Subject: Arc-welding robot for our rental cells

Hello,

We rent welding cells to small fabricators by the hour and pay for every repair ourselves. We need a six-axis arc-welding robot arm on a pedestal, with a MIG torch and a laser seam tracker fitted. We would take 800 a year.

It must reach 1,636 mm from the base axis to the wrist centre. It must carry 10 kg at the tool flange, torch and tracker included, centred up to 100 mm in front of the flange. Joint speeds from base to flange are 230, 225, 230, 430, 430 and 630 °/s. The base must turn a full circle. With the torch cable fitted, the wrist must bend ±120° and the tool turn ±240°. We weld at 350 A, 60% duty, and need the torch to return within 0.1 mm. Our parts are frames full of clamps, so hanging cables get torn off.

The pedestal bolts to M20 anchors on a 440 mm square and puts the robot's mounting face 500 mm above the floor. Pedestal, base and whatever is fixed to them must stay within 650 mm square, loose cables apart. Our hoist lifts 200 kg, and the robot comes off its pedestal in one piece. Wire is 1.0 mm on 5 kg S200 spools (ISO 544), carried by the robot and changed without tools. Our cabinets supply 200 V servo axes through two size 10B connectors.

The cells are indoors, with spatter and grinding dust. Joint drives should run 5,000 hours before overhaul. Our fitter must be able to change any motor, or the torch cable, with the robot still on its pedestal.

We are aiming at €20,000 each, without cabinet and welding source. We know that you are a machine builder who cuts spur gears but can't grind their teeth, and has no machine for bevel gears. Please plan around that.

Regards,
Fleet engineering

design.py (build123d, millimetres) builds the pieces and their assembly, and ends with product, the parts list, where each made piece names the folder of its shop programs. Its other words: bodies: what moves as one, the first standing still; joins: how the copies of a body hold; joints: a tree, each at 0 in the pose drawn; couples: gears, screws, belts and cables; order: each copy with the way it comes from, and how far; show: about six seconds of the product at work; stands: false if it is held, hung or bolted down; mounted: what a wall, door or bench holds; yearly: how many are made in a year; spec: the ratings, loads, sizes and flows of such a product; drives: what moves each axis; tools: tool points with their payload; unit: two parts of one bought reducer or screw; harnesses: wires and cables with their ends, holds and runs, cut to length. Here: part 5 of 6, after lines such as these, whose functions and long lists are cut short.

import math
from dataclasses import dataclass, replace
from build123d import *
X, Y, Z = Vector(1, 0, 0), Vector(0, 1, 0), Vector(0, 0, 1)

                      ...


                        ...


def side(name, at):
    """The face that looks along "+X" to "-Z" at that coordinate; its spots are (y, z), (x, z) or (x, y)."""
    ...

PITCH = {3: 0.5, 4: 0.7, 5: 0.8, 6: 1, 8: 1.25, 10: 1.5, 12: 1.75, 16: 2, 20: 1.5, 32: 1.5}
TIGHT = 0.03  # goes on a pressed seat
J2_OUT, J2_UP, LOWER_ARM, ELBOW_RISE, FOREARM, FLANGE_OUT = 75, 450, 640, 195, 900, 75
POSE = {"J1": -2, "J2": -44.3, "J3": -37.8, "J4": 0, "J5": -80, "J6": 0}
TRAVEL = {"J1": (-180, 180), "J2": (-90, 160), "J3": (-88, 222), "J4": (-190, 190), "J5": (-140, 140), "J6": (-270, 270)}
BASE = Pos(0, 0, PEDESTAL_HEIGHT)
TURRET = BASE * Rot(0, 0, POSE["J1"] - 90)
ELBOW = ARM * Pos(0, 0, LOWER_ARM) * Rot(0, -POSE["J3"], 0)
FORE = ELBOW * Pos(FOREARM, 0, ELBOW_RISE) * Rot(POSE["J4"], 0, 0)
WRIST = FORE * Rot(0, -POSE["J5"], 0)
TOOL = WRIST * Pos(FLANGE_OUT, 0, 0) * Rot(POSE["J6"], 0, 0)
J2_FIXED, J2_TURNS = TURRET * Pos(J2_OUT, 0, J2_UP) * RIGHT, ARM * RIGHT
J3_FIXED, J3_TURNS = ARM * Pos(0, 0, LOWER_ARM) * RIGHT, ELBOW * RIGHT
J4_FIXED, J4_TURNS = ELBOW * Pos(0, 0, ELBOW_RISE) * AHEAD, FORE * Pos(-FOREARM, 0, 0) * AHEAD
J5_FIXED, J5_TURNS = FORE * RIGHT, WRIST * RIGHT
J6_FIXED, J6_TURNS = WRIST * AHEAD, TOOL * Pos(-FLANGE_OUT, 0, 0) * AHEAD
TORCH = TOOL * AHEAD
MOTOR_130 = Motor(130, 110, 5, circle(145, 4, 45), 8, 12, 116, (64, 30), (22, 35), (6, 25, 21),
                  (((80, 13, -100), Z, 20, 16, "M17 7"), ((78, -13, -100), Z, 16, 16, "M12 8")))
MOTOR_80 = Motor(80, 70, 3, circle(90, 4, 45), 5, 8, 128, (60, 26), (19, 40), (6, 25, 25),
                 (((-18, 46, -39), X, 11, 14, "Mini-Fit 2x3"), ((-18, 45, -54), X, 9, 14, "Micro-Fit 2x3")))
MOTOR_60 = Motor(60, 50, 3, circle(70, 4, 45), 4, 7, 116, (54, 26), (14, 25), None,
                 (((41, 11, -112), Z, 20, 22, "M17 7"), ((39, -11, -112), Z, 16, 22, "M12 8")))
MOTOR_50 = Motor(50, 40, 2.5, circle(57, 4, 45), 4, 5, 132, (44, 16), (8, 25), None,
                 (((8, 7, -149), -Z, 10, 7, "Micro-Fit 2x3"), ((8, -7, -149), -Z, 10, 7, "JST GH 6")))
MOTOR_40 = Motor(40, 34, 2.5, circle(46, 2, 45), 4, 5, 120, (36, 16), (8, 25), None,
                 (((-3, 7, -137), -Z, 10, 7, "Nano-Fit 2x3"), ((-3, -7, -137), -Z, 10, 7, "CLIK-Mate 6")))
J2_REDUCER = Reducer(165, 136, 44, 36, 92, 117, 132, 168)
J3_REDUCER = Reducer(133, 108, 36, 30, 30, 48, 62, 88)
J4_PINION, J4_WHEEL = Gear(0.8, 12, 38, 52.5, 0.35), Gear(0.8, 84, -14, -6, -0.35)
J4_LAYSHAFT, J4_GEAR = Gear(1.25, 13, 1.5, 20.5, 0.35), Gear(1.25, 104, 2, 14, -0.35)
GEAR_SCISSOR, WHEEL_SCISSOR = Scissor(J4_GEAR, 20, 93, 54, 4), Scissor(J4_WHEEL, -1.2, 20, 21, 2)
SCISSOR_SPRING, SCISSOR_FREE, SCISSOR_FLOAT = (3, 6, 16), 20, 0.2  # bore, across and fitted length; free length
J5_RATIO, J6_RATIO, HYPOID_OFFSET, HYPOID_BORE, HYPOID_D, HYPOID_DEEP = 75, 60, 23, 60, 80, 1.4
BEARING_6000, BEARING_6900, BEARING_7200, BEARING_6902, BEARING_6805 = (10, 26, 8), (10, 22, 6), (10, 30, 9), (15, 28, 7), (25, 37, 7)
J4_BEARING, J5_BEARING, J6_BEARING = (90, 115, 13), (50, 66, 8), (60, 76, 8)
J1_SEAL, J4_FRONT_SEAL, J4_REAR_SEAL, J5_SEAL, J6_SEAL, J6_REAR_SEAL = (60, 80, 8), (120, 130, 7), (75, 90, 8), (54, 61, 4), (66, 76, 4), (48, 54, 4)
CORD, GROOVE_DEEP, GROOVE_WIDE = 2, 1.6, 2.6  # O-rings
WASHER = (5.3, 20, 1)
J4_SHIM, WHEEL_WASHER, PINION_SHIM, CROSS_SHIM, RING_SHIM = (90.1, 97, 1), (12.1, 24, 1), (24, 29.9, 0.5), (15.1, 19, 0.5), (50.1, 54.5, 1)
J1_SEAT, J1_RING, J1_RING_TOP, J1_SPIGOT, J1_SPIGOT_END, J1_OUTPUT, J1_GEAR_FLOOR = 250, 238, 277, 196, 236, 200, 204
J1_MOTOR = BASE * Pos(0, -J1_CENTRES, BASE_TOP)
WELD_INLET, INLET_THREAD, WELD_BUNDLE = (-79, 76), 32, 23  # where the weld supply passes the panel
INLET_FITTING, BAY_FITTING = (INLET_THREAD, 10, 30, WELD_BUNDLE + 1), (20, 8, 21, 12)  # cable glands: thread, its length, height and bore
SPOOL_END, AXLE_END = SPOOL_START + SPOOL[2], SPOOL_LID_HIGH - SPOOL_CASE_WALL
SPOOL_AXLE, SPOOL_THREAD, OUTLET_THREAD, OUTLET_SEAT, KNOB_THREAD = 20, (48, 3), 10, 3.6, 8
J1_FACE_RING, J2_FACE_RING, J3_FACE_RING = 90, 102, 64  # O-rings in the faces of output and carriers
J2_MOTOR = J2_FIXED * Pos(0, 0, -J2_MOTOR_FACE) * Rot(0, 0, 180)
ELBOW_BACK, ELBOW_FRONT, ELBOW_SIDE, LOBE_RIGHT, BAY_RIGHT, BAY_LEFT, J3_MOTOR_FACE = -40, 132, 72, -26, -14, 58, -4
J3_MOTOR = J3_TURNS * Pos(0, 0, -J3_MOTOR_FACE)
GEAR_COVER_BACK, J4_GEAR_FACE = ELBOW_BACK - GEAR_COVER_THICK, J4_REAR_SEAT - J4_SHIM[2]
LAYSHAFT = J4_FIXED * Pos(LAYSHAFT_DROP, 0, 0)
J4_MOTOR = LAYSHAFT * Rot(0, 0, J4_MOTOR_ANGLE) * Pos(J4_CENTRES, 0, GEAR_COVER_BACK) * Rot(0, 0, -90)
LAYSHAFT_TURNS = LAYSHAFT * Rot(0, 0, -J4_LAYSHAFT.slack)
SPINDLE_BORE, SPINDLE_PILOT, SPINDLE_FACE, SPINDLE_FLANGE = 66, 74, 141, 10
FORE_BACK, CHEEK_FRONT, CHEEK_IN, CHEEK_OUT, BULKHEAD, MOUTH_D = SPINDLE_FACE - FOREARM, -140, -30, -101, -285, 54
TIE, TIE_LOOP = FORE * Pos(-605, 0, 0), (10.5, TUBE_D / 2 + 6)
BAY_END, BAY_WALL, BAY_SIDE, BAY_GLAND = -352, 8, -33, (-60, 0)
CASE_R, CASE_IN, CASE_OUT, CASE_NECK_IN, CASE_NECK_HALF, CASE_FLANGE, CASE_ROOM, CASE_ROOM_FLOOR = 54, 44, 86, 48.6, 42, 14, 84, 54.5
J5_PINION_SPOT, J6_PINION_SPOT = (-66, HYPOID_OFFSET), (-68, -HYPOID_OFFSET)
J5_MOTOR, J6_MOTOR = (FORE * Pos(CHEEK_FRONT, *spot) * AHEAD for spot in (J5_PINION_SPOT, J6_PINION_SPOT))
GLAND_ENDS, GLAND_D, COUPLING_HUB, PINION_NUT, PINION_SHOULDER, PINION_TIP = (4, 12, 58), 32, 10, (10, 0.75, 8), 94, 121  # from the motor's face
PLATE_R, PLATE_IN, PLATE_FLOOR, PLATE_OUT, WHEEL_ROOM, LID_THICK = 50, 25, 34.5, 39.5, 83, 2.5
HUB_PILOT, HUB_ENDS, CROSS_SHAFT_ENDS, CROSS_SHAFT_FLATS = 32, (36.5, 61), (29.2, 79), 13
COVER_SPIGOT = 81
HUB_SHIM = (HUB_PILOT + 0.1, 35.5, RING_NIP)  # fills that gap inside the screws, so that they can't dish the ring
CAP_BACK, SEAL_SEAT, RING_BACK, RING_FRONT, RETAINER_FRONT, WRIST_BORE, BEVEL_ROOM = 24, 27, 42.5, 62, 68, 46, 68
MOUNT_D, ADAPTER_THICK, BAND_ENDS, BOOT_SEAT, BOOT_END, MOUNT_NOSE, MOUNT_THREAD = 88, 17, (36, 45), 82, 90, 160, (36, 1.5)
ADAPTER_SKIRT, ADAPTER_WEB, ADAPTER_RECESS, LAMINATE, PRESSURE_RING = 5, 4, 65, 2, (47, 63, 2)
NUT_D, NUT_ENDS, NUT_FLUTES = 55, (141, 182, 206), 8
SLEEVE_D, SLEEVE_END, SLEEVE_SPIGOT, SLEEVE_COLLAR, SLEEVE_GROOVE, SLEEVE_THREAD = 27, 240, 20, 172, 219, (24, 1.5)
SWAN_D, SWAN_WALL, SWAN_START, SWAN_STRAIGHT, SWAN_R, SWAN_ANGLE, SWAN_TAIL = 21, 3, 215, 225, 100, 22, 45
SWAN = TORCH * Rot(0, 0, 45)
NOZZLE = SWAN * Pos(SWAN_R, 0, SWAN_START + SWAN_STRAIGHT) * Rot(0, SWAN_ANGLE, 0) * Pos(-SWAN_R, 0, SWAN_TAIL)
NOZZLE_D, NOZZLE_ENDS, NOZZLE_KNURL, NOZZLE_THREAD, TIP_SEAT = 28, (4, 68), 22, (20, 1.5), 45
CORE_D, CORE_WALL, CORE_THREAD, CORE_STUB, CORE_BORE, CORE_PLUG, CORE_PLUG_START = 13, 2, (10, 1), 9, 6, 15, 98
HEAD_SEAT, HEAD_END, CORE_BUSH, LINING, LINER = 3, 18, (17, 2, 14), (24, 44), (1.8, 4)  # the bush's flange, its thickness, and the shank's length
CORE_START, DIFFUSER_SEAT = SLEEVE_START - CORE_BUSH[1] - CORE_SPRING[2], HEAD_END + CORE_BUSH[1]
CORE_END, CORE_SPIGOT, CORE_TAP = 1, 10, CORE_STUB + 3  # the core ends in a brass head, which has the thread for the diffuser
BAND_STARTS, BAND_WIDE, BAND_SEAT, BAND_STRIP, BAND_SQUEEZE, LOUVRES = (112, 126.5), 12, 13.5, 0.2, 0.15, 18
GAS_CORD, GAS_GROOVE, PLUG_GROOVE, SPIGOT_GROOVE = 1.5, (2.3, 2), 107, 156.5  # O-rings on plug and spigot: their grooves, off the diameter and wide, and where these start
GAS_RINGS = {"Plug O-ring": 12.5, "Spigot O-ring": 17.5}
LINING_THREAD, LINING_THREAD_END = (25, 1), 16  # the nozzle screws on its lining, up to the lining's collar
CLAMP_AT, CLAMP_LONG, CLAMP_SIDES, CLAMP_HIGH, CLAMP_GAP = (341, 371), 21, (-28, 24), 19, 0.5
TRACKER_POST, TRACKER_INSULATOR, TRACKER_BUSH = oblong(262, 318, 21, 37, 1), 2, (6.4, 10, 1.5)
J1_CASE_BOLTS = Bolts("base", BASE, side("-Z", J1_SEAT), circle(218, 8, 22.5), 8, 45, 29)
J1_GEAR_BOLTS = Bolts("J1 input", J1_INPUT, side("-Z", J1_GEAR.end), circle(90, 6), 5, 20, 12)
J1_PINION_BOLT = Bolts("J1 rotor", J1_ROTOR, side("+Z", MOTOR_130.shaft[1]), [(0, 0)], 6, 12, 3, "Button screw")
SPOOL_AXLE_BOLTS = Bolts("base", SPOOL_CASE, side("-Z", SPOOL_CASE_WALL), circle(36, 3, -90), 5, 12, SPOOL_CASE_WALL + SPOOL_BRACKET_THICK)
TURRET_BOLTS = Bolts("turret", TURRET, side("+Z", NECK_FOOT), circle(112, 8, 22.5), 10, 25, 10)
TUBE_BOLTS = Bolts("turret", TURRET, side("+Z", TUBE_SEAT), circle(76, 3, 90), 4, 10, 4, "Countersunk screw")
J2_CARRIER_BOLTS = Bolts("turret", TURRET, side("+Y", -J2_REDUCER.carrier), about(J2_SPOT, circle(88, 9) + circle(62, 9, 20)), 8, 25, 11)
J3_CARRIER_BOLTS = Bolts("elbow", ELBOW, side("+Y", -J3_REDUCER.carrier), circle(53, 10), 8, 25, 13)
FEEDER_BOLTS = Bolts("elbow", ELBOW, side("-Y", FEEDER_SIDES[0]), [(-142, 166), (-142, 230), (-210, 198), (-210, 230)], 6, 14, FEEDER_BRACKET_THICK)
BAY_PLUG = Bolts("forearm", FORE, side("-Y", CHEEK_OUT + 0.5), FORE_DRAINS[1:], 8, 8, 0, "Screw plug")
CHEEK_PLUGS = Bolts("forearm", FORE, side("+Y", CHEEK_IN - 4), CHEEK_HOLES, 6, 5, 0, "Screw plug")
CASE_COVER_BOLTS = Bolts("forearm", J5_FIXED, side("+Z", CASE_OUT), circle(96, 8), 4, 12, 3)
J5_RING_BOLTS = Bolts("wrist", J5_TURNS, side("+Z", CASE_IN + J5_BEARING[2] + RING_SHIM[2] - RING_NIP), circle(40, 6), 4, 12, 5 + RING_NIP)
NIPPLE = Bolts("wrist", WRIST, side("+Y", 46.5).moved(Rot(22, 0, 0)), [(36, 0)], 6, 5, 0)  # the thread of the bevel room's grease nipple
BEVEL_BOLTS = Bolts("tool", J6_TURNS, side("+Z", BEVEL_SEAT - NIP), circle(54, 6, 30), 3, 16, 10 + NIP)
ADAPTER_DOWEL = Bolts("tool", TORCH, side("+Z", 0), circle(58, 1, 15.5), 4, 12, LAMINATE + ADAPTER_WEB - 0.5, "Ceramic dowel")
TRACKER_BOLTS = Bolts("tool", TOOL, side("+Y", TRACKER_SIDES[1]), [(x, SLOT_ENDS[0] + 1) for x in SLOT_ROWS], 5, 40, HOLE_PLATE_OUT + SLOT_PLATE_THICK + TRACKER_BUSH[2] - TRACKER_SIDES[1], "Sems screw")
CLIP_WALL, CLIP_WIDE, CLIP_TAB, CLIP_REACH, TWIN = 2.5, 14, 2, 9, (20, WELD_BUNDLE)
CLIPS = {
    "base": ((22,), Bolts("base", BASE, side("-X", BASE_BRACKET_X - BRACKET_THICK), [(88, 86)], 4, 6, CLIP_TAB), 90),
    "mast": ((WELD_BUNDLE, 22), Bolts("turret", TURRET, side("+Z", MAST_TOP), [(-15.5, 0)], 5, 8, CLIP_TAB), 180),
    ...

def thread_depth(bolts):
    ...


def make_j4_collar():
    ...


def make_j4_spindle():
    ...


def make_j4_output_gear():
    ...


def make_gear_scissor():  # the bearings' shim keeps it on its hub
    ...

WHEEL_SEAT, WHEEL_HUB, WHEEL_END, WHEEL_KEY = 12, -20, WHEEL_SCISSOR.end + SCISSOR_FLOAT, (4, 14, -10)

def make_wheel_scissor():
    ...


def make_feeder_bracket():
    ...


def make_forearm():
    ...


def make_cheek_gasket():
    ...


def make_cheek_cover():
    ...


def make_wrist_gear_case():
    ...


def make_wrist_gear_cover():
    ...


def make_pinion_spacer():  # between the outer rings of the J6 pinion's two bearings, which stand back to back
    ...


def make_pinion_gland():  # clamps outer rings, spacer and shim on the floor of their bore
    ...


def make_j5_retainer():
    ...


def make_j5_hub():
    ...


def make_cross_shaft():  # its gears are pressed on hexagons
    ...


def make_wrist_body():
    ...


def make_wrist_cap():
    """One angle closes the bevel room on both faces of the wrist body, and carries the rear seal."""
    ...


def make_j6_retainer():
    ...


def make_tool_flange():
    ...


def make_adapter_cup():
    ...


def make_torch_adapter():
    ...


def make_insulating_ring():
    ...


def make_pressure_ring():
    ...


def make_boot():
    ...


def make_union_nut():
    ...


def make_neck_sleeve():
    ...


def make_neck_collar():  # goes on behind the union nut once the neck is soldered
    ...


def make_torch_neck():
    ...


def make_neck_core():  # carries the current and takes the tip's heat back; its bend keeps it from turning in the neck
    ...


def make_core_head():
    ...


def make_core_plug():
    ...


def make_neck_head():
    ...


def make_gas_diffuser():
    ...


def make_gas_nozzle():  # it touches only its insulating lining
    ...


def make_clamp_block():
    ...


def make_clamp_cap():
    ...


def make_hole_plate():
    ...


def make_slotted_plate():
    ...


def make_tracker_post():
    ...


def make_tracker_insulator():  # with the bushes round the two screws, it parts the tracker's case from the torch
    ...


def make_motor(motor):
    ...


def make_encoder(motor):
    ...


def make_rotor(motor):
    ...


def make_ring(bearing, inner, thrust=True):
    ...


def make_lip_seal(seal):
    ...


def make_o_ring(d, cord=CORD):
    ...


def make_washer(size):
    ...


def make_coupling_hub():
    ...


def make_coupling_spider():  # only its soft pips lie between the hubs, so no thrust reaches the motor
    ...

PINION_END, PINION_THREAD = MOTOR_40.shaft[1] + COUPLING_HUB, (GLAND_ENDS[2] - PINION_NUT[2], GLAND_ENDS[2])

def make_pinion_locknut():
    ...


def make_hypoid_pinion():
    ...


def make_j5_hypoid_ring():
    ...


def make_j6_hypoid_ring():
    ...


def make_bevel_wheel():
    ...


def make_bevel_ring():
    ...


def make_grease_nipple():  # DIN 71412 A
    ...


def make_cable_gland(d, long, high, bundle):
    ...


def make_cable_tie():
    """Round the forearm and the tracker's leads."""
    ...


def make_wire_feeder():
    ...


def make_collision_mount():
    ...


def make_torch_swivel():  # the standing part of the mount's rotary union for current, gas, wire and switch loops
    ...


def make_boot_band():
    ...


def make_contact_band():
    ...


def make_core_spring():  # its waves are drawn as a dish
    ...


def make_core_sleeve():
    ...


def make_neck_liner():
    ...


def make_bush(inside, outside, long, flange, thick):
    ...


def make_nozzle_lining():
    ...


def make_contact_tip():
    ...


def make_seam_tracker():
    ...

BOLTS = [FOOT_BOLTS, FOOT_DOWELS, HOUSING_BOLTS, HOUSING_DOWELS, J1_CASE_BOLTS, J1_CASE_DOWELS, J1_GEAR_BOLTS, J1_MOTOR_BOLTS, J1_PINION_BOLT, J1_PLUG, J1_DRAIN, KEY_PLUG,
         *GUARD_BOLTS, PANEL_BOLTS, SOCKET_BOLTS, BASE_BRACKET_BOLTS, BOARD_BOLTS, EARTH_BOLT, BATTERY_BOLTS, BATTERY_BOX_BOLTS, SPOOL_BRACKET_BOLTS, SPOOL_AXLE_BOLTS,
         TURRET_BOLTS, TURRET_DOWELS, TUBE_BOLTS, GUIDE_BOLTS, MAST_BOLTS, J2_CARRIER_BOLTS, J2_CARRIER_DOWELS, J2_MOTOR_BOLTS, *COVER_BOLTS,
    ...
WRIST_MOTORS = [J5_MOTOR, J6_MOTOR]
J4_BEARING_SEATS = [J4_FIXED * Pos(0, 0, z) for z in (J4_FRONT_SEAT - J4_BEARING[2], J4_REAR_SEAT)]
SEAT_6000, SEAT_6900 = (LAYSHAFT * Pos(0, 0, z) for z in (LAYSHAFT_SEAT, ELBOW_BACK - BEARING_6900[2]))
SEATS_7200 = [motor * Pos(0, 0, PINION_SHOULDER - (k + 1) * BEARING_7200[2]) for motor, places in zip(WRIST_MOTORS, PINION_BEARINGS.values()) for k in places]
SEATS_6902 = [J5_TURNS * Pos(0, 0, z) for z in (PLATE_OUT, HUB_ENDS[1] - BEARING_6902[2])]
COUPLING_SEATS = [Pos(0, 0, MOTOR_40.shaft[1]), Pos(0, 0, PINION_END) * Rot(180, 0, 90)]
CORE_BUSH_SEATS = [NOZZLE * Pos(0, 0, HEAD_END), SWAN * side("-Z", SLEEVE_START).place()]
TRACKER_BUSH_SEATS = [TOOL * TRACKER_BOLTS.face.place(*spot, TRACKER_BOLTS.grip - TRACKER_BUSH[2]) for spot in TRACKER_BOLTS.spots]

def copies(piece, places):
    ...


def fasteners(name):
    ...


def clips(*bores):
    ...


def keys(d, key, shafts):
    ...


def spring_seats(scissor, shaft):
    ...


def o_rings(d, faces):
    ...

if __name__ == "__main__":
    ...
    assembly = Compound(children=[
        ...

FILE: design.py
        LAYSHAFT_TURNS * Rot(0, 0, 2 * J4_WHEEL.slack) * make_wheel_scissor(),  # Wheel scissor-1
        LAYSHAFT * Pos(0, 0, WHEEL_END) * make_washer(WHEEL_WASHER),  # Wheel washer-1
        *keys(WHEEL_SEAT + TIGHT, WHEEL_KEY, [LAYSHAFT_TURNS]),  # Key 4x14
        J4_TURNS * make_j4_output_gear(),  # J4 output gear-1
        J4_TURNS * Rot(0, 0, 2 * J4_GEAR.slack) * make_gear_scissor(),  # Gear scissor-1
        *copies(make_washer(SCISSOR_SPRING), spring_seats(GEAR_SCISSOR, J4_TURNS) + spring_seats(WHEEL_SCISSOR, LAYSHAFT_TURNS)),  # Scissor spring
        J4_TURNS * Pos(0, 0, J4_GEAR_FACE) * make_washer(J4_SHIM),  # J4 shim-1
        J4_TURNS * make_j4_spindle(),  # J4 spindle-1
        J4_FIXED * make_j4_collar(),  # J4 collar-1
        *copies(make_ring(J4_BEARING, False), J4_BEARING_SEATS),  # J4 bearing outer
        *copies(make_ring(J4_BEARING, True), J4_BEARING_SEATS),  # J4 bearing inner
        J4_FIXED * side("-Z", SPINDLE_FACE - 1).place() * make_lip_seal(J4_FRONT_SEAL),  # J4 front seal-1
        J4_FIXED * Pos(0, 0, ELBOW_BACK - J4_REAR_SEAL[2]) * make_lip_seal(J4_REAR_SEAL),  # J4 rear seal-1
        ELBOW * make_feeder_bracket(),  # Feeder bracket-1
        ELBOW * make_wire_feeder(),  # Wire feeder-1
        FORE * make_forearm(),  # Forearm-1
        FORE * side("+X", BAY_END).place(*BAY_GLAND) * make_cable_gland(*BAY_FITTING),  # Bay gland-1
        FORE * make_cheek_gasket(),  # Cheek gasket-1
        FORE * make_cheek_cover(),  # Cheek cover-1
        FORE * make_wrist_gear_case(),  # Wrist gear case-1
        J5_FIXED * make_wrist_gear_cover(),  # Wrist gear cover-1
        J5_MOTOR * make_motor(MOTOR_50),  # Motor 300 W-1
        J5_MOTOR * make_encoder(MOTOR_50),  # Encoder 300 W-1
        J5_MOTOR * make_rotor(MOTOR_50),  # Rotor 300 W-1
        J6_MOTOR * make_motor(MOTOR_40),  # Motor 200 W-1
        J6_MOTOR * make_encoder(MOTOR_40),  # Encoder 200 W-1
        J6_MOTOR * make_rotor(MOTOR_40),  # Rotor 200 W-1
        *copies(make_coupling_hub(), [motor * seat for motor in WRIST_MOTORS for seat in COUPLING_SEATS]),  # Coupling hub
        *copies(make_coupling_spider(), [motor * COUPLING_SEATS[0] for motor in WRIST_MOTORS]),  # Coupling spider
        J6_MOTOR * make_pinion_spacer(),  # Pinion spacer-1
        *copies(make_pinion_gland(), WRIST_MOTORS),  # Pinion gland
        *copies(make_pinion_locknut(), WRIST_MOTORS),  # Pinion locknut
        *copies(make_washer(PINION_SHIM), [motor * Pos(0, 0, PINION_SHOULDER) for motor in WRIST_MOTORS]),  # Pinion shim
        J5_MOTOR * make_hypoid_pinion(),  # J5 hypoid pinion-1
        J6_MOTOR * make_hypoid_pinion(),  # J6 hypoid pinion-1
        J5_TURNS * make_j5_hypoid_ring(),  # J5 hypoid ring-1
        J5_TURNS * Pos(0, 0, CASE_IN + J5_BEARING[2]) * make_washer(RING_SHIM),  # Ring shim-1
        J5_TURNS * J5_RING_BOLTS.face.place() * make_washer(HUB_SHIM),  # Hub shim-1
        J5_TURNS * make_j6_hypoid_ring(),  # J6 hypoid ring-1
        J5_FIXED * Pos(0, 0, CASE_IN) * make_ring(J5_BEARING, False),  # J5 bearing outer-1
        J5_FIXED * Pos(0, 0, CASE_IN) * make_ring(J5_BEARING, True),  # J5 bearing inner-1
        J5_FIXED * make_j5_retainer(),  # J5 retainer-1
        J5_FIXED * Pos(0, 0, CASE_IN - J5_SEAL[2]) * make_lip_seal(J5_SEAL),  # J5 seal-1
        J5_TURNS * make_j5_hub(),  # J5 hub-1
        J5_TURNS * make_cross_shaft(),  # Cross shaft-1
        *copies(make_washer(CROSS_SHIM), [J5_TURNS * Pos(0, 0, z) for z in (PLATE_OUT - CROSS_SHIM[2], HUB_ENDS[1])]),  # Cross shim
        *copies(make_washer(WASHER), [J5_TURNS * Pos(0, 0, z) for z in (CROSS_SHAFT_ENDS[0] - WASHER[2], CROSS_SHAFT_ENDS[1])]),  # Shaft washer
        J5_TURNS * make_bevel_wheel(),  # Bevel wheel-1
        WRIST * make_wrist_body(),  # Wrist body-1
        WRIST * make_wrist_cap(),  # Wrist cap-1
        J6_FIXED * Pos(0, 0, SEAL_SEAT) * make_lip_seal(J6_REAR_SEAL),  # J6 rear seal-1
        WRIST * NIPPLE.face.place(*NIPPLE.spots[0]) * make_grease_nipple(),  # Grease nipple-1
        J6_TURNS * make_bevel_ring(),  # Bevel ring-1
        J6_FIXED * Pos(0, 0, RING_FRONT - J6_BEARING[2]) * make_ring(J6_BEARING, False),  # J6 bearing outer-1
        J6_FIXED * Pos(0, 0, RING_FRONT - J6_BEARING[2]) * make_ring(J6_BEARING, True),  # J6 bearing inner-1
        J6_FIXED * make_j6_retainer(),  # J6 retainer-1
        J6_FIXED * side("-Z", RETAINER_FRONT).place() * make_lip_seal(J6_SEAL),  # J6 seal-1
        J6_TURNS * make_tool_flange(),  # Tool flange-1
        TORCH * make_adapter_cup(),  # Adapter cup-1
        TORCH * make_torch_adapter(),  # Torch adapter-1
        TORCH * Pos(0, 0, LAMINATE + ADAPTER_WEB) * make_insulating_ring(),  # Insulating ring-1
        TORCH * Pos(0, 0, 2 * LAMINATE + ADAPTER_WEB) * make_pressure_ring(),  # Pressure ring-1
        TORCH * make_collision_mount(),  # Collision mount-1
        J6_FIXED * Pos(0, 0, FLANGE_OUT) * make_torch_swivel(),  # Torch swivel-1
        TORCH * make_boot(),  # Boot-1
        TORCH * make_boot_band(),  # Boot band-1
        TORCH * make_union_nut(),  # Union nut-1
        SWAN * make_neck_sleeve(),  # Neck sleeve-1
        SWAN * make_torch_neck(),  # Torch neck-1
        SWAN * make_neck_collar(),  # Neck collar-1
        SWAN * make_core_plug(),  # Core plug-1
        *copies(make_contact_band(), [SWAN * Pos(0, 0, z) for z in BAND_STARTS]),  # Contact band
        SWAN * Pos(0, 0, CORE_START) * make_core_spring(),  # Core spring-1
        SWAN * Pos(0, 0, PLUG_GROOVE + GAS_GROOVE[1] / 2) * make_o_ring(GAS_RINGS["Plug O-ring"], GAS_CORD),  # Plug O-ring-1
        SWAN * Pos(0, 0, SPIGOT_GROOVE + GAS_GROOVE[1] / 2) * make_o_ring(GAS_RINGS["Spigot O-ring"], GAS_CORD),  # Spigot O-ring-1
        SWAN * make_neck_core(),  # Neck core-1
        NOZZLE * make_core_head(),  # Core head-1
        SWAN * make_core_sleeve(),  # Core sleeve-1
        SWAN * make_neck_liner(),  # Neck liner-1
        NOZZLE * make_neck_head(),  # Neck head-1
        *copies(make_bush(CORE_D + 0.1, SWAN_D - 2 * SWAN_WALL - 0.1, CORE_BUSH[2], *CORE_BUSH[:2]), CORE_BUSH_SEATS),  # Core bush
        NOZZLE * make_gas_diffuser(),  # Gas diffuser-1
        NOZZLE * Pos(0, 0, TIP_SEAT) * make_contact_tip(),  # Contact tip-1
        NOZZLE * make_gas_nozzle(),  # Gas nozzle-1
        NOZZLE * make_nozzle_lining(),  # Nozzle lining-1
        *copies(make_clamp_block(), [TOOL * Pos(x, 0, 0) for x in CLAMP_AT]),  # Clamp block
        *copies(make_clamp_cap(), [TOOL * Pos(x, 0, 0) for x in CLAMP_AT]),  # Clamp cap
        TOOL * make_hole_plate(),  # Hole plate-1
        TOOL * make_slotted_plate(),  # Slotted plate-1
        TOOL * make_tracker_post(),  # Tracker post-1
        TOOL * make_tracker_insulator(),  # Tracker insulator-1
        *copies(make_bush(TRACKER_BOLTS.d + 0.1, TRACKER_BUSH[0], TRACKER_BOLTS.grip - TRACKER_BUSH[2] - 1, *TRACKER_BUSH[1:]), TRACKER_BUSH_SEATS),  # Tracker bush
        TOOL * make_seam_tracker(),  # Seam tracker-1
        SEAT_6000 * make_ring(BEARING_6000, False, thrust=False),  # Bearing 6000 outer-1
        SEAT_6000 * make_ring(BEARING_6000, True, thrust=False),  # Bearing 6000 inner-1
        SEAT_6900 * make_ring(BEARING_6900, False, thrust=False),  # Bearing 6900 outer-1
        SEAT_6900 * make_ring(BEARING_6900, True, thrust=False),  # Bearing 6900 inner-1
        *copies(make_ring(BEARING_6902, False, thrust=False), SEATS_6902),  # Bearing 6902 outer
        *copies(make_ring(BEARING_6902, True, thrust=False), SEATS_6902),  # Bearing 6902 inner
        *copies(make_ring(BEARING_7200, False), SEATS_7200),  # Bearing 7200 outer
        *copies(make_ring(BEARING_7200, True), SEATS_7200),  # Bearing 7200 inner
        J5_FIXED * Pos(0, 0, COVER_SPIGOT) * make_ring(BEARING_6805, False, thrust=False),  # Bearing 6805 outer-1
        J5_FIXED * Pos(0, 0, COVER_SPIGOT) * make_ring(BEARING_6805, True, thrust=False),  # Bearing 6805 inner-1
        *o_rings(J1_SPIGOT + 4, [BASE * J1_CASE_BOLTS.face.place()]),  # O-ring 200
        *o_rings(J2_REDUCER.barrel_d + 2, [J2_TURNS * Pos(0, 0, J2_REDUCER.seat)]),  # O-ring 138
        *o_rings(MOTOR_130.pilot + 2, [J1_MOTOR, J2_MOTOR]),  # O-ring 112
        *o_rings(J3_REDUCER.barrel_d + 2, [J3_FIXED * Pos(0, 0, J3_REDUCER.seat)]),  # O-ring 110
        *o_rings(J2_FACE_RING, [J2_FIXED * side("-Z", J2_REDUCER.carrier).place()]),  # O-ring 102
        *o_rings(J1_FACE_RING, [TURRET * TURRET_BOLTS.face.place()]),  # O-ring 90
        *o_rings(CASE_ROOM, [J5_FIXED * CASE_COVER_BOLTS.face.place()]),  # O-ring 84
        *o_rings(MOTOR_80.pilot + 2, [J3_MOTOR]),  # O-ring 72
        *o_rings(J3_FACE_RING, [J3_TURNS * side("-Z", J3_REDUCER.carrier).place()]),  # O-ring 64
        *o_rings(J1_SEAL[0], [TURRET * TUBE_BOLTS.face.place()]),  # O-ring 60
        *o_rings(MOTOR_60.pilot + 2, [J4_MOTOR]),  # O-ring 52
        *clips(22),  # Clip 22
        *clips(WELD_BUNDLE, 22),  # Clip 23x22
        *clips(*TWIN),  # Clip 20x23
        *clips(12),  # Clip 12
        *clips(10),  # Clip 10
        TIE * make_cable_tie(),  # Cable tie-1
        *fasteners("Button screw M3x8"),  # Button screw M3x8
        *fasteners("Button screw M4x10"),  # Button screw M4x10
        *fasteners("Button screw M5x10"),  # Button screw M5x10
        *fasteners("Button screw M6x12"),  # Button screw M6x12
        *fasteners("Cap screw M3x12"),  # Cap screw M3x12
        *fasteners("Cap screw M3x16"),  # Cap screw M3x16
        *fasteners("Cap screw M4x6"),  # Cap screw M4x6
        *fasteners("Cap screw M4x8"),  # Cap screw M4x8
        *fasteners("Cap screw M4x12"),  # Cap screw M4x12
        *fasteners("Cap screw M4x16"),  # Cap screw M4x16
        *fasteners("Cap screw M4x20"),  # Cap screw M4x20
        *fasteners("Cap screw M5x8"),  # Cap screw M5x8
        *fasteners("Cap screw M5x12"),  # Cap screw M5x12
        *fasteners("Cap screw M5x16"),  # Cap screw M5x16

        *fasteners("Cap screw M5x20"),  # Cap screw M5x20
        *fasteners("Cap screw M5x25"),  # Cap screw M5x25
        *fasteners("Cap screw M5x30"),  # Cap screw M5x30
        *fasteners("Cap screw M6x10"),  # Cap screw M6x10
        *fasteners("Cap screw M6x12"),  # Cap screw M6x12
        *fasteners("Cap screw M6x14"),  # Cap screw M6x14
        *fasteners("Cap screw M6x30"),  # Cap screw M6x30
        *fasteners("Cap screw M8x22"),  # Cap screw M8x22
        *fasteners("Cap screw M8x25"),  # Cap screw M8x25
        *fasteners("Cap screw M8x45"),  # Cap screw M8x45
        *fasteners("Cap screw M10x25"),  # Cap screw M10x25
        *fasteners("Cap screw M10x30"),  # Cap screw M10x30
        *fasteners("Cap screw M12x35"),  # Cap screw M12x35
        *fasteners("Cap screw M16x55"),  # Cap screw M16x55
        *fasteners("Ceramic dowel 4x12"),  # Ceramic dowel 4x12
        *fasteners("Countersunk screw M3x10"),  # Countersunk screw M3x10
        *fasteners("Countersunk screw M3x16"),  # Countersunk screw M3x16
        *fasteners("Countersunk screw M4x10"),  # Countersunk screw M4x10
        *fasteners("Countersunk screw M5x12"),  # Countersunk screw M5x12
        *fasteners("Dowel 3x8"),  # Dowel 3x8
        *fasteners("Dowel 4x12"),  # Dowel 4x12
        *fasteners("Dowel 4x20"),  # Dowel 4x20
        *fasteners("Dowel 8x20"),  # Dowel 8x20
        *fasteners("Dowel 10x20"),  # Dowel 10x20
        *fasteners("Screw plug M6x5"),  # Screw plug M6x5
        *fasteners("Screw plug M8x8"),  # Screw plug M8x8
        *fasteners("Stainless screw M4x10"),  # Stainless screw M4x10
        *fasteners("Stainless screw M4x16"),  # Stainless screw M4x16
        *fasteners("Stainless screw M4x20"),  # Stainless screw M4x20
        *fasteners("Sems screw M5x16"),  # Sems screw M5x16
        *fasteners("Stainless screw M5x25"),  # Stainless screw M5x25
        *fasteners("Sems screw M5x40"),  # Sems screw M5x40
        *fasteners("Sems screw M6x12"),  # Sems screw M6x12
    ])


# ================================================================ product
def at(frame, *p): return list(point(frame, *p))
def way(frame, *v): return list(heading(frame, *v))
def several(name, *numbers): return [f"{name}-{k}" for k in numbers]
def servo(watts, k=1): return [f"{part} {watts} W-{k}" for part in ("Motor", "Encoder", "Rotor")]
def rings(bearing, k=1): return [f"{bearing} outer-{k}", f"{bearing} inner-{k}"]
def reducer_parts(joint, output="carrier"): return [f"{joint} reducer {part}-1" for part in ("case", output, "input")]
def first(*names): return {"put": list(names)}
def put(frame, direction, travel, *names): return {"put": list(names), "from": way(frame, direction), "travel": travel}
def group(name, *steps_): return {"group": name, "steps": list(steps_)}
def fasten(bolts, further=20): return put(bolts.frame, bolts.face.n, bolts.length + further, *named(bolts))


def named(bolts):
    before = sum(len(b.spots) for b in BOLTS[:BOLTS.index(bolts)] if b.name == bolts.name)
    return several(bolts.name, *range(before + 1, before + len(bolts.spots) + 1))


def clip_kind(bores):
    return "Clip " + "x".join(map(str, bores))


def clip_name(name):
    return f"{clip_kind(CLIPS[name][0])}-{[n for n in CLIPS if CLIPS[n][0] == CLIPS[name][0]].index(name) + 1}"


def clip_on(name, travel=40):
    bolts = CLIPS[name][1]
    return put(bolts.frame, bolts.face.n, travel, clip_name(name)), fasten(bolts, travel)


def thread(male, d, pitch, start, end):
    return {"male": male, "d": d, "pitch": pitch, "from": [0, 0, start], "to": [0, 0, end]}


def tap(face, spot, d, pitch, deep):
    return {"male": False, "d": d, "pitch": pitch, "from": list(face.at(*spot)), "to": list(face.at(*spot, -deep))}


def taps(bolts, frame=None):
    return [tap(bolts.seen(frame), spot, bolts.d, PITCH[bolts.d], thread_depth(bolts)) for spot in bolts.spots]


def made(material, finish, *names, **more):
    return {name: {"folder": name.lower().replace(" ", "_"), "material": material, "finish": finish, **more} for name in names}


def bought(what, finish, grams, material="alloy steel 42CrMo4", **more):
    return {"bought": what, "finish": finish, "material": material, "grams": grams, **more}


def servo_pieces(watts, torque, case, encoder, rotor, in_grease=False, **more):
    what = f"AC servo motor 200 V {watts} W, {torque} N m, with {'shaft seal, ' * in_grease}24 V brake and absolute encoder"
    return {f"Motor {watts} W": bought(what, BLACK, case), f"Encoder {watts} W": bought(what, "#c0281e plastic", encoder, "PBT-GF30"), f"Rotor {watts} W": bought(what, "steel", rotor, **more)}


def bearing_pieces(name, what, outer, inner):
    return {f"{name} {ring}": bought(what, "steel", grams, "bearing steel 100Cr6") for ring, grams in (("outer", outer), ("inner", inner))}


def hinge(name, on, moves, frame, **more):
    limits = {"range": [round(end - POSE[name], 1) for end in TRAVEL[name]]} if name in TRAVEL else {}
    return {"name": name, "type": "hinge", "on": on, "moves": moves, "at": at(frame, 0, 0, 0), "axis": way(frame, -Z if name == "J2" else Z), **limits, **more}


def move(seconds, **angles):
    return {"move": {joint: round(angle - POSE[joint], 1) for joint, angle in angles.items()}, "seconds": seconds}


YELLOW, BLACK, BLUE, DARK = "#f2c500 paint", "#17181a paint", "#12479e paint", "blackened steel"
STANDARDS = {"Cap screw": "ISO4762 M", "Stainless screw": "ISO4762 M", "Button screw": "ISO7380 M", "Countersunk screw": "ISO10642 M", "Dowel": "ISO2338 "}
# Motors and reducers are built to the robot maker's order, so their shafts, flanges and hole circles are its own, not a catalogue's.
J1_UNIT, J2_UNIT, J3_UNIT = "hollow cycloidal reducer size 50C, 32.54:1, 490 N m", "cycloidal reducer, 165 flange, 126:1, 600 N m", "cycloidal reducer size 25N, 126:1, 245 N m"
# Each hypoid set is an open pinion and ring, lapped together; a shim behind each sets them to 0.01 of play. The pinions are drawn without their threads
J5_UNIT, J6_UNIT = (f"lapped hypoid reducer set {ratio}:1, offset {HYPOID_OFFSET}, right-hand ring and left-hand pinion" for ratio in (J5_RATIO, J6_RATIO))
COUPLING_UNIT, HOLDER_UNIT = "backlash-free jaw coupling size 9, 3 N m", "panel battery holder for four C cells, with leads and four floor springs of 10 free length"
HUB_UNIT = "spool hub for ISO 544 spools, with its axle and a sprung friction brake"
MOUNT_UNIT = "hollow-wrist torch mount with two collision switches and an insulated 350 A socket that swivels without end"
SEALS = {"J1 seal": J1_SEAL, "J4 front seal": J4_FRONT_SEAL, "J4 rear seal": J4_REAR_SEAL, "J5 seal": J5_SEAL, "J6 seal": J6_SEAL, "J6 rear seal": J6_REAR_SEAL}

PIECES = {
    **made("mild steel S235", BLUE, "Pedestal foot", "Pedestal wall", "Pedestal top"),
    **made("cast iron", BLACK, "Base", "Gear housing"),
    **made("steel DC01", BLACK, "Motor guard", "Connector panel", "Base bracket", "Arm duct", "Cable mast", "Spool bracket", "Window plate"),
    **made("acetal (POM)", "#17181a plastic", "Cable guide"),
    **made("mild steel S235", BLACK, "Feeder bracket"),
    **made("FR4", "green", "Encoder board"),
    **made("ABS", "#17181a plastic", "Battery lid", "Elbow side cover", "Spool case", "Spool lid"),
    **made("ABS", "#f2c500 plastic", "J2 motor cover", "J3 motor cover"),
    **made("case-hardening steel 16MnCr5", "steel", "J1 pinion", "J1 centre gear", "J4 pinion", "J4 wheel", "J4 layshaft", "J4 output gear", "Gear scissor", "Wheel scissor"),
    **made("steel C45", DARK, "Cable tube", "J4 spindle", "J5 hub", "Tool flange"),
    **made("alloy steel 42CrMo4", "steel", "Cross shaft", "Pinion spacer", "Carrier ring", "Pressure ring"),
    **made("alloy steel 42CrMo4", DARK, "J3 stop"),
    **made("steel C45", "steel", "Pinion gland", threads=[thread(True, GLAND_D, PITCH[GLAND_D], *GLAND_ENDS[:2])]),
    **made("ductile iron", YELLOW, "Turret"),
    **made("aluminium A356", YELLOW, "Lower arm", "Elbow housing"),  # the foundry heat-treats all A356 to T6
    **made("aluminium A356", YELLOW, "Forearm", threads=[tap(side("+X", BAY_END), BAY_GLAND, BAY_FITTING[0], PITCH[BAY_FITTING[0]], BAY_WALL)]),
    **made("aluminium A356", BLACK, "Wrist body", "Wrist cap"),
    **made("aluminium A356", BLACK, "Wrist gear case", threads=[tap(side("-X", CHEEK_FRONT), spot, GLAND_D, PITCH[GLAND_D], GLAND_ENDS[1] + 2) for spot in (J5_PINION_SPOT, J6_PINION_SPOT)]),
    **made("aluminium 6061-T6", YELLOW, "J4 gear cover"),
    **made("aluminium 5052-H32", YELLOW, "Cheek cover"),
    **made("rubber NBR", "black rubber", "Cheek gasket"),
    **made("aluminium 6061-T6", BLACK, "J4 collar", "Wrist gear cover", "J5 retainer", "J6 retainer"),
    **made("aluminium 6061-T6", "aluminium", "Clamp block", "Clamp cap", "Hole plate", "Slotted plate", "Tracker post"),
    **made("phenolic laminate", "#17181a plastic", "Adapter cup", "Insulating ring", "Tracker insulator"),
    **made("aluminium 6061-T6", "#1f2023 anodised", "Torch adapter"),
    **made("rubber CR", "black rubber", "Boot"),
    **made("phenolic laminate", "#17181a plastic", "Union nut", threads=[thread(False, *MOUNT_THREAD, NUT_ENDS[0], MOUNT_NOSE + 3)]),
    **made("brass C360", "nickel", "Neck sleeve", threads=[thread(True, *SLEEVE_THREAD, MOUNT_NOSE, SLEEVE_COLLAR - 3)]),
    **made("brass C360", "brass", "Neck collar", threads=[thread(False, *SLEEVE_THREAD, MOUNT_NOSE, SLEEVE_COLLAR)]),
    **made("stainless steel 304", "stainless steel", "Torch neck", set=True),
    **made("brass C360", "nickel", "Neck head", threads=[thread(True, *NOZZLE_THREAD, HEAD_END, HEAD_SEAT + 3)]),
    **made("copper", "copper", "Neck core", set=True, threads=[thread(False, *CORE_THREAD, CORE_START, CORE_START + CORE_TAP)]),
    **made("brass C360", "brass", "Core head", threads=[thread(False, *CORE_THREAD, DIFFUSER_SEAT, DIFFUSER_SEAT - CORE_TAP)]),
    **made("brass C360", "brass", "Core plug", threads=[thread(True, *CORE_THREAD, CORE_START + CORE_STUB, CORE_START + 2)]),
    **made("brass C360", "brass", "Gas diffuser", threads=[thread(True, *CORE_THREAD, DIFFUSER_SEAT - CORE_STUB, DIFFUSER_SEAT - 2), thread(False, 8, PITCH[8], TIP_SEAT, TIP_SEAT - 10)]),
    **made("copper", "nickel", "Gas nozzle", threads=[thread(False, *LINING_THREAD, NOZZLE_ENDS[0], LINING_THREAD_END + 2 * LINING_THREAD[1])]),
    "J1 reducer case": bought(J1_UNIT, DARK, 6100, threads=taps(J1_CASE_BOLTS)),
    "J1 reducer output": bought(J1_UNIT, DARK, 7800, threads=taps(TURRET_BOLTS)),
    "J1 reducer input": bought(J1_UNIT, "steel", 700, threads=taps(J1_GEAR_BOLTS)),
    "J2 reducer case": bought(J2_UNIT, DARK, 2800),
    "J2 reducer carrier": bought(J2_UNIT, DARK, 4750, threads=taps(J2_CARRIER_BOLTS, J2_FIXED)),
    "J2 reducer input": bought(J2_UNIT, "steel", 550),
    "J3 reducer case": bought(J3_UNIT, DARK, 1450),
    "J3 reducer carrier": bought(J3_UNIT, DARK, 2050, threads=taps(J3_CARRIER_BOLTS, J3_TURNS)),
    "J3 reducer input": bought(J3_UNIT, "steel", 300),
    **servo_pieces(2000, 6.4, 6500, 200, 2100, in_grease=True, threads=taps(J1_PINION_BOLT)),
    **servo_pieces(1000, 3.2, 2800, 150, 850, in_grease=True),
    **servo_pieces(400, 1.3, 1250, 100, 400, in_grease=True),
    **servo_pieces(300, 1.0, 990, 70, 310),
    **servo_pieces(200, 0.6, 720, 50, 190),
    **{f"J{k} hypoid pinion": bought(unit, "steel", 52, threads=[thread(True, *PINION_NUT[:2], PINION_THREAD[0] - 1, PINION_THREAD[1] + 2)]) for k, unit in ((5, J5_UNIT), (6, J6_UNIT))},
    "J5 hypoid ring": bought(J5_UNIT, "steel", 185), "J6 hypoid ring": bought(J6_UNIT, "steel", 220),
    "Bevel wheel": bought("lapped bevel gear, module 1.5, 53 teeth, backlash 0.02", "steel", 140),
    "Bevel ring": bought("lapped hollow bevel gear, module 1.5, 42 teeth, backlash 0.02", "steel", 220, threads=taps(BEVEL_BOLTS)),
    **bearing_pieces("J4 bearing", "angular-contact ball bearing 71818, 90 x 115 x 13", 170, 110),
    **bearing_pieces("J5 bearing", "crossed-roller bearing RA5008, 50 x 66 x 8", 50, 30),
    **bearing_pieces("J6 bearing", "crossed-roller bearing RA6008, 60 x 76 x 8", 55, 35),
    **bearing_pieces("Bearing 7200", "sealed angular-contact ball bearing 7200 B, 10 x 30 x 9, 40 degrees, for universal matching", 22, 9),
    **{f"Bearing {size} {ring}": {"bought": f"BEARING {size}"} for size in (6000, 6900, 6902, 6805) for ring in ("outer", "inner")},
    **{name: bought("radial lip seal {} x {} x {}".format(*size), "black rubber", round(size[1] * size[2] / 25), "rubber NBR") for name, size in SEALS.items()},
    **{f"O-ring {d}": {"bought": f"ORING {d}x{CORD}"} for d in (200, 138, 112, 110, 102, 90, 84, 72, 64, 60, 52)},
    **{clip_kind(bores): bought("cushioned P-clip for " + " and ".join(map(str, bores)), DARK, sum(bores), "steel DC01") for bores, _, _ in CLIPS.values()},
    # The screws of drives and links are class 12.9, and go in with thread locker
    **{bolts.name: {"bought": f"{STANDARDS[bolts.kind]}{bolts.d}x{bolts.length}", "finish": "stainless steel" if "Stainless" in bolts.kind else DARK} for bolts in BOLTS if bolts.kind in STANDARDS},
    **{bolts.name: bought(f"stainless socket screw M{bolts.d} with a captive washer, {bolts.length} long under it", "stainless steel", round(bolts.d ** 2 * (bolts.length + 3 * bolts.d) / 160), "stainless steel 304",
                          threads=[thread(True, bolts.d, PITCH[bolts.d], 0, -bolts.length)]) for bolts in BOLTS if bolts.kind == "Sems screw"},
    # The plugs are drawn without their taper
    **{plug.name: bought(f"taper screw plug M{plug.d}, coated with sealant", DARK, grams, "steel C45", threads=[thread(True, plug.d, PITCH[plug.d], 0, -plug.length)])
       for plug, grams in ((BAY_PLUG, 2), (CHEEK_PLUGS, 1))},
    "J4 shim": bought("shim ring 90 x 97 x 1, picked from a set in steps of 0.02 for the bearings' preload", "steel", 8, "steel C45"),
    "Pinion shim": bought("shim ring 24 x 30 x 0.5, picked from a set in steps of 0.01 for the pinion's mounting distance", "steel", 1, "steel C45"),
    "Ring shim": bought("shim ring 50 x 54.5, picked from a set of 0.8 to 1.2 in steps of 0.01 for the play of J5's mesh", "steel", 3, "steel C45"),
    "Hub shim": bought("shim ring 32 x 35.5, picked from a set of 0.2 to 0.6 in steps of 0.01 to fill the gap under J5's ring, less 0.01", "steel", 0.6, "steel C45"),
    "Cross shim": bought("shim ring 15 x 19 x 0.5, picked from a set in steps of 0.01 for the mesh", "steel", 0.4, "steel C45"),
    "Wheel washer": bought("hardened thrust washer 12 x 24 x 1", "steel", 3, "steel C45"),
    "Scissor spring": bought(f"die spring {SCISSOR_SPRING[1]} x {SCISSOR_SPRING[0]}, free length {SCISSOR_FREE}, 30 N/mm", "steel", 1.5, "spring steel"),
    "Pinion locknut": bought("self-locking bearing nut M10 x 0.75", "steel", 9, "steel C45", threads=[thread(False, *PINION_NUT[:2], *PINION_THREAD)]),
    "J2 buffer": bought("polyurethane stop buffer 30 x 22, bonded on a steel bush", "black rubber", 45, "steel C45"),
    "Grease nipple": bought("grease nipple DIN 71412 A M6", "zinc steel", 3, "steel C45", threads=[thread(True, NIPPLE.d, PITCH[NIPPLE.d], 0, -NIPPLE.length)]),
    **{name: bought(f"cable gland M{d} x {PITCH[d]}{insert}", "#17181a plastic", grams, "PA6", threads=[thread(True, d, PITCH[d], 0, -long)])
       for name, (d, long, _, _), insert, grams in (("Cable gland", INLET_FITTING, " for 18 to 25", 30), ("Bay gland", BAY_FITTING, " with a slit sealing insert", 10))},
    "Key 6x25": bought("parallel key DIN 6885 A 6 x 6 x 25", "steel", 7, "steel C45"),
    "Key 4x14": bought("parallel key DIN 6885 A 4 x 4 x 14", "steel", 2, "steel C45"),
    "Pinion washer": bought("shaft end washer 6.4 x 30 x 2", "steel", 11, "steel C45"),
    "Shaft washer": bought("shaft end washer 5.3 x 20 x 1", "steel", 2.3, "steel C45"),
    "Coupling hub": bought(f"clamp hub, bore 8, for a {COUPLING_UNIT}", "aluminium", 8, "aluminium 7075-T6"),
    "Coupling spider": bought(f"spider 64 Shore D for a {COUPLING_UNIT}", "#2e8b57 plastic", 1, "TPU"),
    "Cable tie": bought("cable tie 4.8 x 430", "white plastic", 2, "PA6", flexible=True),
    "Board spacer": bought("brass spacer 3.2 x 6 x 6", "nickel", 1, "brass C360"),  # they earth the screens
    "Lifting eye": bought("eye bolt ISO 3266 M10, grade 4, working load 320 kg", "zinc steel", 60, "steel C45", threads=[thread(True, 10, PITCH[10], 0, -17)]),
    "Signal socket": bought("heavy-duty bulkhead socket size 10B, 42 poles and earth, 250 V 10 A", "#8b8f93 paint", 190, "aluminium A380"),
    "Power socket": bought("heavy-duty modular bulkhead socket size 10B, 20 poles of 500 V 16 A and 17 of 10 A", "#8b8f93 paint", 210, "aluminium A380"),
    **{f"{role} plug": bought(f"heavy-duty hood size 10B with an angled gland and the {role.lower()} socket's mating insert", "#b4b7ba paint", 220, "aluminium A380") for role in ("Signal", "Power")},
    "Locking lever": bought("sprung locking lever for a size 10B housing", "#8b8f93 plastic", 10, "PA6"),
    "Gland nut": bought(f"gland locknut M{INLET_THREAD} x {PITCH[INLET_THREAD]}", "nickel", 14, "brass C360", threads=[thread(False, INLET_THREAD, PITCH[INLET_THREAD], 0, 5)]),
    "Spool axle": bought(HUB_UNIT, "zinc steel", 300, "steel C45", threads=[*taps(SPOOL_AXLE_BOLTS), thread(False, KNOB_THREAD, PITCH[KNOB_THREAD], AXLE_END, AXLE_END - 16)]),
    "Spool hub": bought(HUB_UNIT, "#17181a plastic", 140, "PA6", threads=[thread(True, *SPOOL_THREAD, AXLE_END - 1, SPOOL_END - 1)]),
    "Spool nut": bought("hand nut M48 x 3 for a spool hub", "#17181a plastic", 20, "PA6", threads=[thread(False, *SPOOL_THREAD, SPOOL_END, AXLE_END - 1)]),
    "Wire spool": bought("spool S200 to ISO 544 with 5 kg of 1.0 welding wire G3Si1", "copper", 5250, "mild steel S235"),
    "Lid knob": bought("star knob DIN 6336, 40 across, with a stud M8 x 16", "#17181a plastic", 25, "PA6", threads=[thread(True, KNOB_THREAD, PITCH[KNOB_THREAD], 0, -16)]),
    "Outlet nipple": bought("bulkhead nipple M10 for a wire conduit", "brass", 15, "brass C360", threads=[thread(True, OUTLET_THREAD, PITCH[OUTLET_THREAD], 0, -9)]),
    "Outlet nut": bought("thin brass locknut M10, 14 across flats", "brass", 3, "brass C360", threads=[thread(False, OUTLET_THREAD, PITCH[OUTLET_THREAD], 0, 4)]),
    "Battery box": bought(HOLDER_UNIT, "#17181a plastic", 60, "ABS"), "Cell spring": bought(HOLDER_UNIT, "nickel", 1, "spring steel"),
    "Cell": bought("alkaline cell LR14, 1.5 V", "#30343a paint", 66, "steel DC01"),
    "Cell link": bought("twin leaf contact for C cells", "nickel", 1, "spring steel", flexible=True),
    "Wire feeder": bought("four-roll robot wire feeder 24 V 80 W with worm gear motor and gas valve, in an insulated housing, 210 x 170 x 100", BLACK, 4200, "aluminium A380", threads=taps(FEEDER_BOLTS)),
    "Torch swivel": bought(MOUNT_UNIT, DARK, 260, "stainless steel 304"),
    "Collision mount": bought(MOUNT_UNIT, BLACK, 840, "aluminium 6061-T6", threads=[thread(True, *MOUNT_THREAD, MOUNT_NOSE, NUT_ENDS[0] - 1)]),
    "Boot band": bought("stepless band clamp 86 x 9", "stainless steel", 18, "stainless steel 304"),
    "Core bush": bought("flanged alumina bush 13 x 15 x 16", "white plastic", 3, "ceramic"),
    "Core sleeve": bought("silicone-coated glass sleeving, bore 13", "white plastic", 18, "silicone"),
    "Neck liner": bought("steel spiral liner 1.8 x 4 for 1.0 to 1.2 wire", "steel", 28, "spring steel", flexible=True),
    "Nozzle lining": bought("mica-laminate nozzle insulator and spatter sleeve, M20 x 1.5 inside and M25 x 1 outside, 700 C", "#8d8a84 plastic", 16, "mica laminate",
                            threads=[thread(False, *NOZZLE_THREAD, HEAD_SEAT, HEAD_END + 3), thread(True, *LINING_THREAD, LINING_THREAD_END, NOZZLE_ENDS[0])]),
    "Contact band": bought("silver-plated louvred contact band for a 15 mm plug, 12 wide, 300 A", "nickel", 1, "beryllium copper", flexible=True),
    "Core spring": bought("wave washer 13.2 x 16.8 x 0.25, free height 1.5", "steel", 0.2, "spring steel", flexible=True),
    **{name: {"bought": f"ORING {d}x{GAS_CORD}"} for name, d in GAS_RINGS.items()},
    ADAPTER_DOWEL.name: bought("zirconia dowel pin 4 x 12", "white plastic", 1, "ceramic"),
    "Tracker bush": bought("insulating shoulder bush for M5", "#17181a plastic", 0.6, "PPS-GF40"),
    "Contact tip": bought("contact tip M8 x 30 for 1.0 wire", "copper", 12, "copper", threads=[thread(True, 8, PITCH[8], 0, -7)]),
    "Seam tracker": bought("laser seam tracker 24 V 10 W", BLACK, 620, "aluminium 6061-T6", threads=taps(TRACKER_BOLTS)),
}

BODIES = {
    "base": ["Base-1"],
    "spool": ["Spool hub-1", "Wire spool-1", "Spool nut-1"],
    "J1 input": ["J1 reducer input-1", "J1 centre gear-1"],
    "J1 rotor": ["Rotor 2000 W-1", "Key 6x25-1", "J1 pinion-1", "Pinion washer-1"],
    "turret": ["Turret-1", "J1 reducer output-1", "Cable tube-1", "Cable mast-1", "J2 motor cover-1", "Lifting eye-1", "J2 reducer carrier-1", *servo(2000, 2)[:2], "O-ring 112-2",
               "O-ring 102-1", "O-ring 90-1", "O-ring 60-1"],
    "J2 rotor": ["Rotor 2000 W-2", "Key 6x25-2", "J2 reducer input-1"],
    "arm": ["Lower arm-1", "Arm duct-1", "J2 reducer case-1", "J3 reducer case-1", "O-ring 138-1", "O-ring 110-1", "J2 buffer-1", "J3 stop-1"],
    "elbow": ["Elbow housing-1", "J3 reducer carrier-1", *servo(1000)[:2], *servo(400)[:2], "O-ring 72-1", "O-ring 64-1", "O-ring 52-1", "Carrier ring-1", "J3 motor cover-1", "Elbow side cover-1", "J4 gear cover-1",
              "J4 collar-1", "J4 front seal-1", "J4 rear seal-1", *several("J4 bearing outer", 1, 2), "Bearing 6000 outer-1", "Bearing 6900 outer-1", "Feeder bracket-1", "Wire feeder-1", "Window plate-1"],
    "J3 rotor": ["Rotor 1000 W-1", "Key 6x25-3", "J3 reducer input-1"],
    "J4 rotor": ["Rotor 400 W-1", "J4 pinion-1"],
    "layshaft": ["J4 layshaft-1", "J4 wheel-1", "Key 4x14-1", "Wheel scissor-1", "Wheel washer-1", *several("Scissor spring", 5, 6), "Bearing 6000 inner-1", "Bearing 6900 inner-1"],
    "forearm": ["Forearm-1", "J4 spindle-1", "J4 output gear-1", "J4 shim-1", *several("J4 bearing inner", 1, 2), "Cheek cover-1", "Wrist gear case-1", "Wrist gear cover-1", *servo(300)[:2], *servo(200)[:2],
                "Gear scissor-1", *several("Scissor spring", 1, 2, 3, 4), "Pinion spacer-1", *several("Pinion gland", 1, 2), *several("Pinion shim", 1, 2), "Bay gland-1", "Cheek gasket-1",
                *several("Bearing 7200 outer", 1, 2, 3, 4, 5, 6), "Bearing 6805 outer-1", "O-ring 84-1", "J5 bearing outer-1", "J5 retainer-1", "J5 seal-1", "Cable tie-1"],
    "J5 rotor": ["Rotor 300 W-1", *several("Coupling hub", 1, 2), "Coupling spider-1", "Pinion locknut-1", "J5 hypoid pinion-1", *several("Bearing 7200 inner", 1, 2, 3, 4)],
    "J6 rotor": ["Rotor 200 W-1", *several("Coupling hub", 3, 4), "Coupling spider-2", "Pinion locknut-2", "J6 hypoid pinion-1", *several("Bearing 7200 inner", 5, 6)],
    "wrist": ["Wrist body-1", "J5 hub-1", "J5 hypoid ring-1", "Ring shim-1", "Hub shim-1", "J5 bearing inner-1", *several("Bearing 6902 outer", 1, 2), "Wrist cap-1", "J6 bearing outer-1", "J6 retainer-1", "J6 seal-1",
              "J6 rear seal-1", "Grease nipple-1", "Torch swivel-1"],
    "cross shaft": ["Cross shaft-1", "Bevel wheel-1", "J6 hypoid ring-1", *several("Shaft washer", 1, 2), *several("Cross shim", 1, 2), *several("Bearing 6902 inner", 1, 2), "Bearing 6805 inner-1"],
    "tool": ["Tool flange-1", "Bevel ring-1", "J6 bearing inner-1", "Adapter cup-1", "Torch adapter-1", "Insulating ring-1", "Pressure ring-1",
             *several("Contact band", 1, 2), "Core spring-1", "Plug O-ring-1", "Spigot O-ring-1", "Collision mount-1", "Boot-1", "Boot band-1", "Union nut-1", "Neck sleeve-1", "Torch neck-1", "Gas diffuser-1",
             "Neck collar-1", "Neck head-1", "Core plug-1", "Neck core-1", "Core head-1", "Core sleeve-1", "Neck liner-1", *several("Core bush", 1, 2), "Contact tip-1", "Gas nozzle-1", "Nozzle lining-1",
             *several("Clamp block", 1, 2), *several("Clamp cap", 1, 2), "Hole plate-1", "Slotted plate-1", "Tracker post-1", "Tracker insulator-1", *several("Tracker bush", 1, 2), "Seam tracker-1"],
}
for screw_joint in BOLTS:
    BODIES[screw_joint.body] += named(screw_joint)
for where, (_, screw_joint, _) in CLIPS.items():
    BODIES[screw_joint.body].append(clip_name(where))

# The lip seals are drawn at the size of their bores, without the oversize of their rubber jackets
PRESSED = [("J1 seal-1", "Gear housing-1"), ("J4 collar-1", "Elbow housing-1"), ("J4 front seal-1", "J4 collar-1"), ("J4 rear seal-1", "J4 gear cover-1"),
           ("J4 wheel-1", "J4 layshaft-1"), ("J5 seal-1", "J5 retainer-1"), ("J6 seal-1", "J6 retainer-1"), ("J6 rear seal-1", "Wrist cap-1"),
           ("Bevel wheel-1", "Cross shaft-1"), ("J6 hypoid ring-1", "Cross shaft-1")]
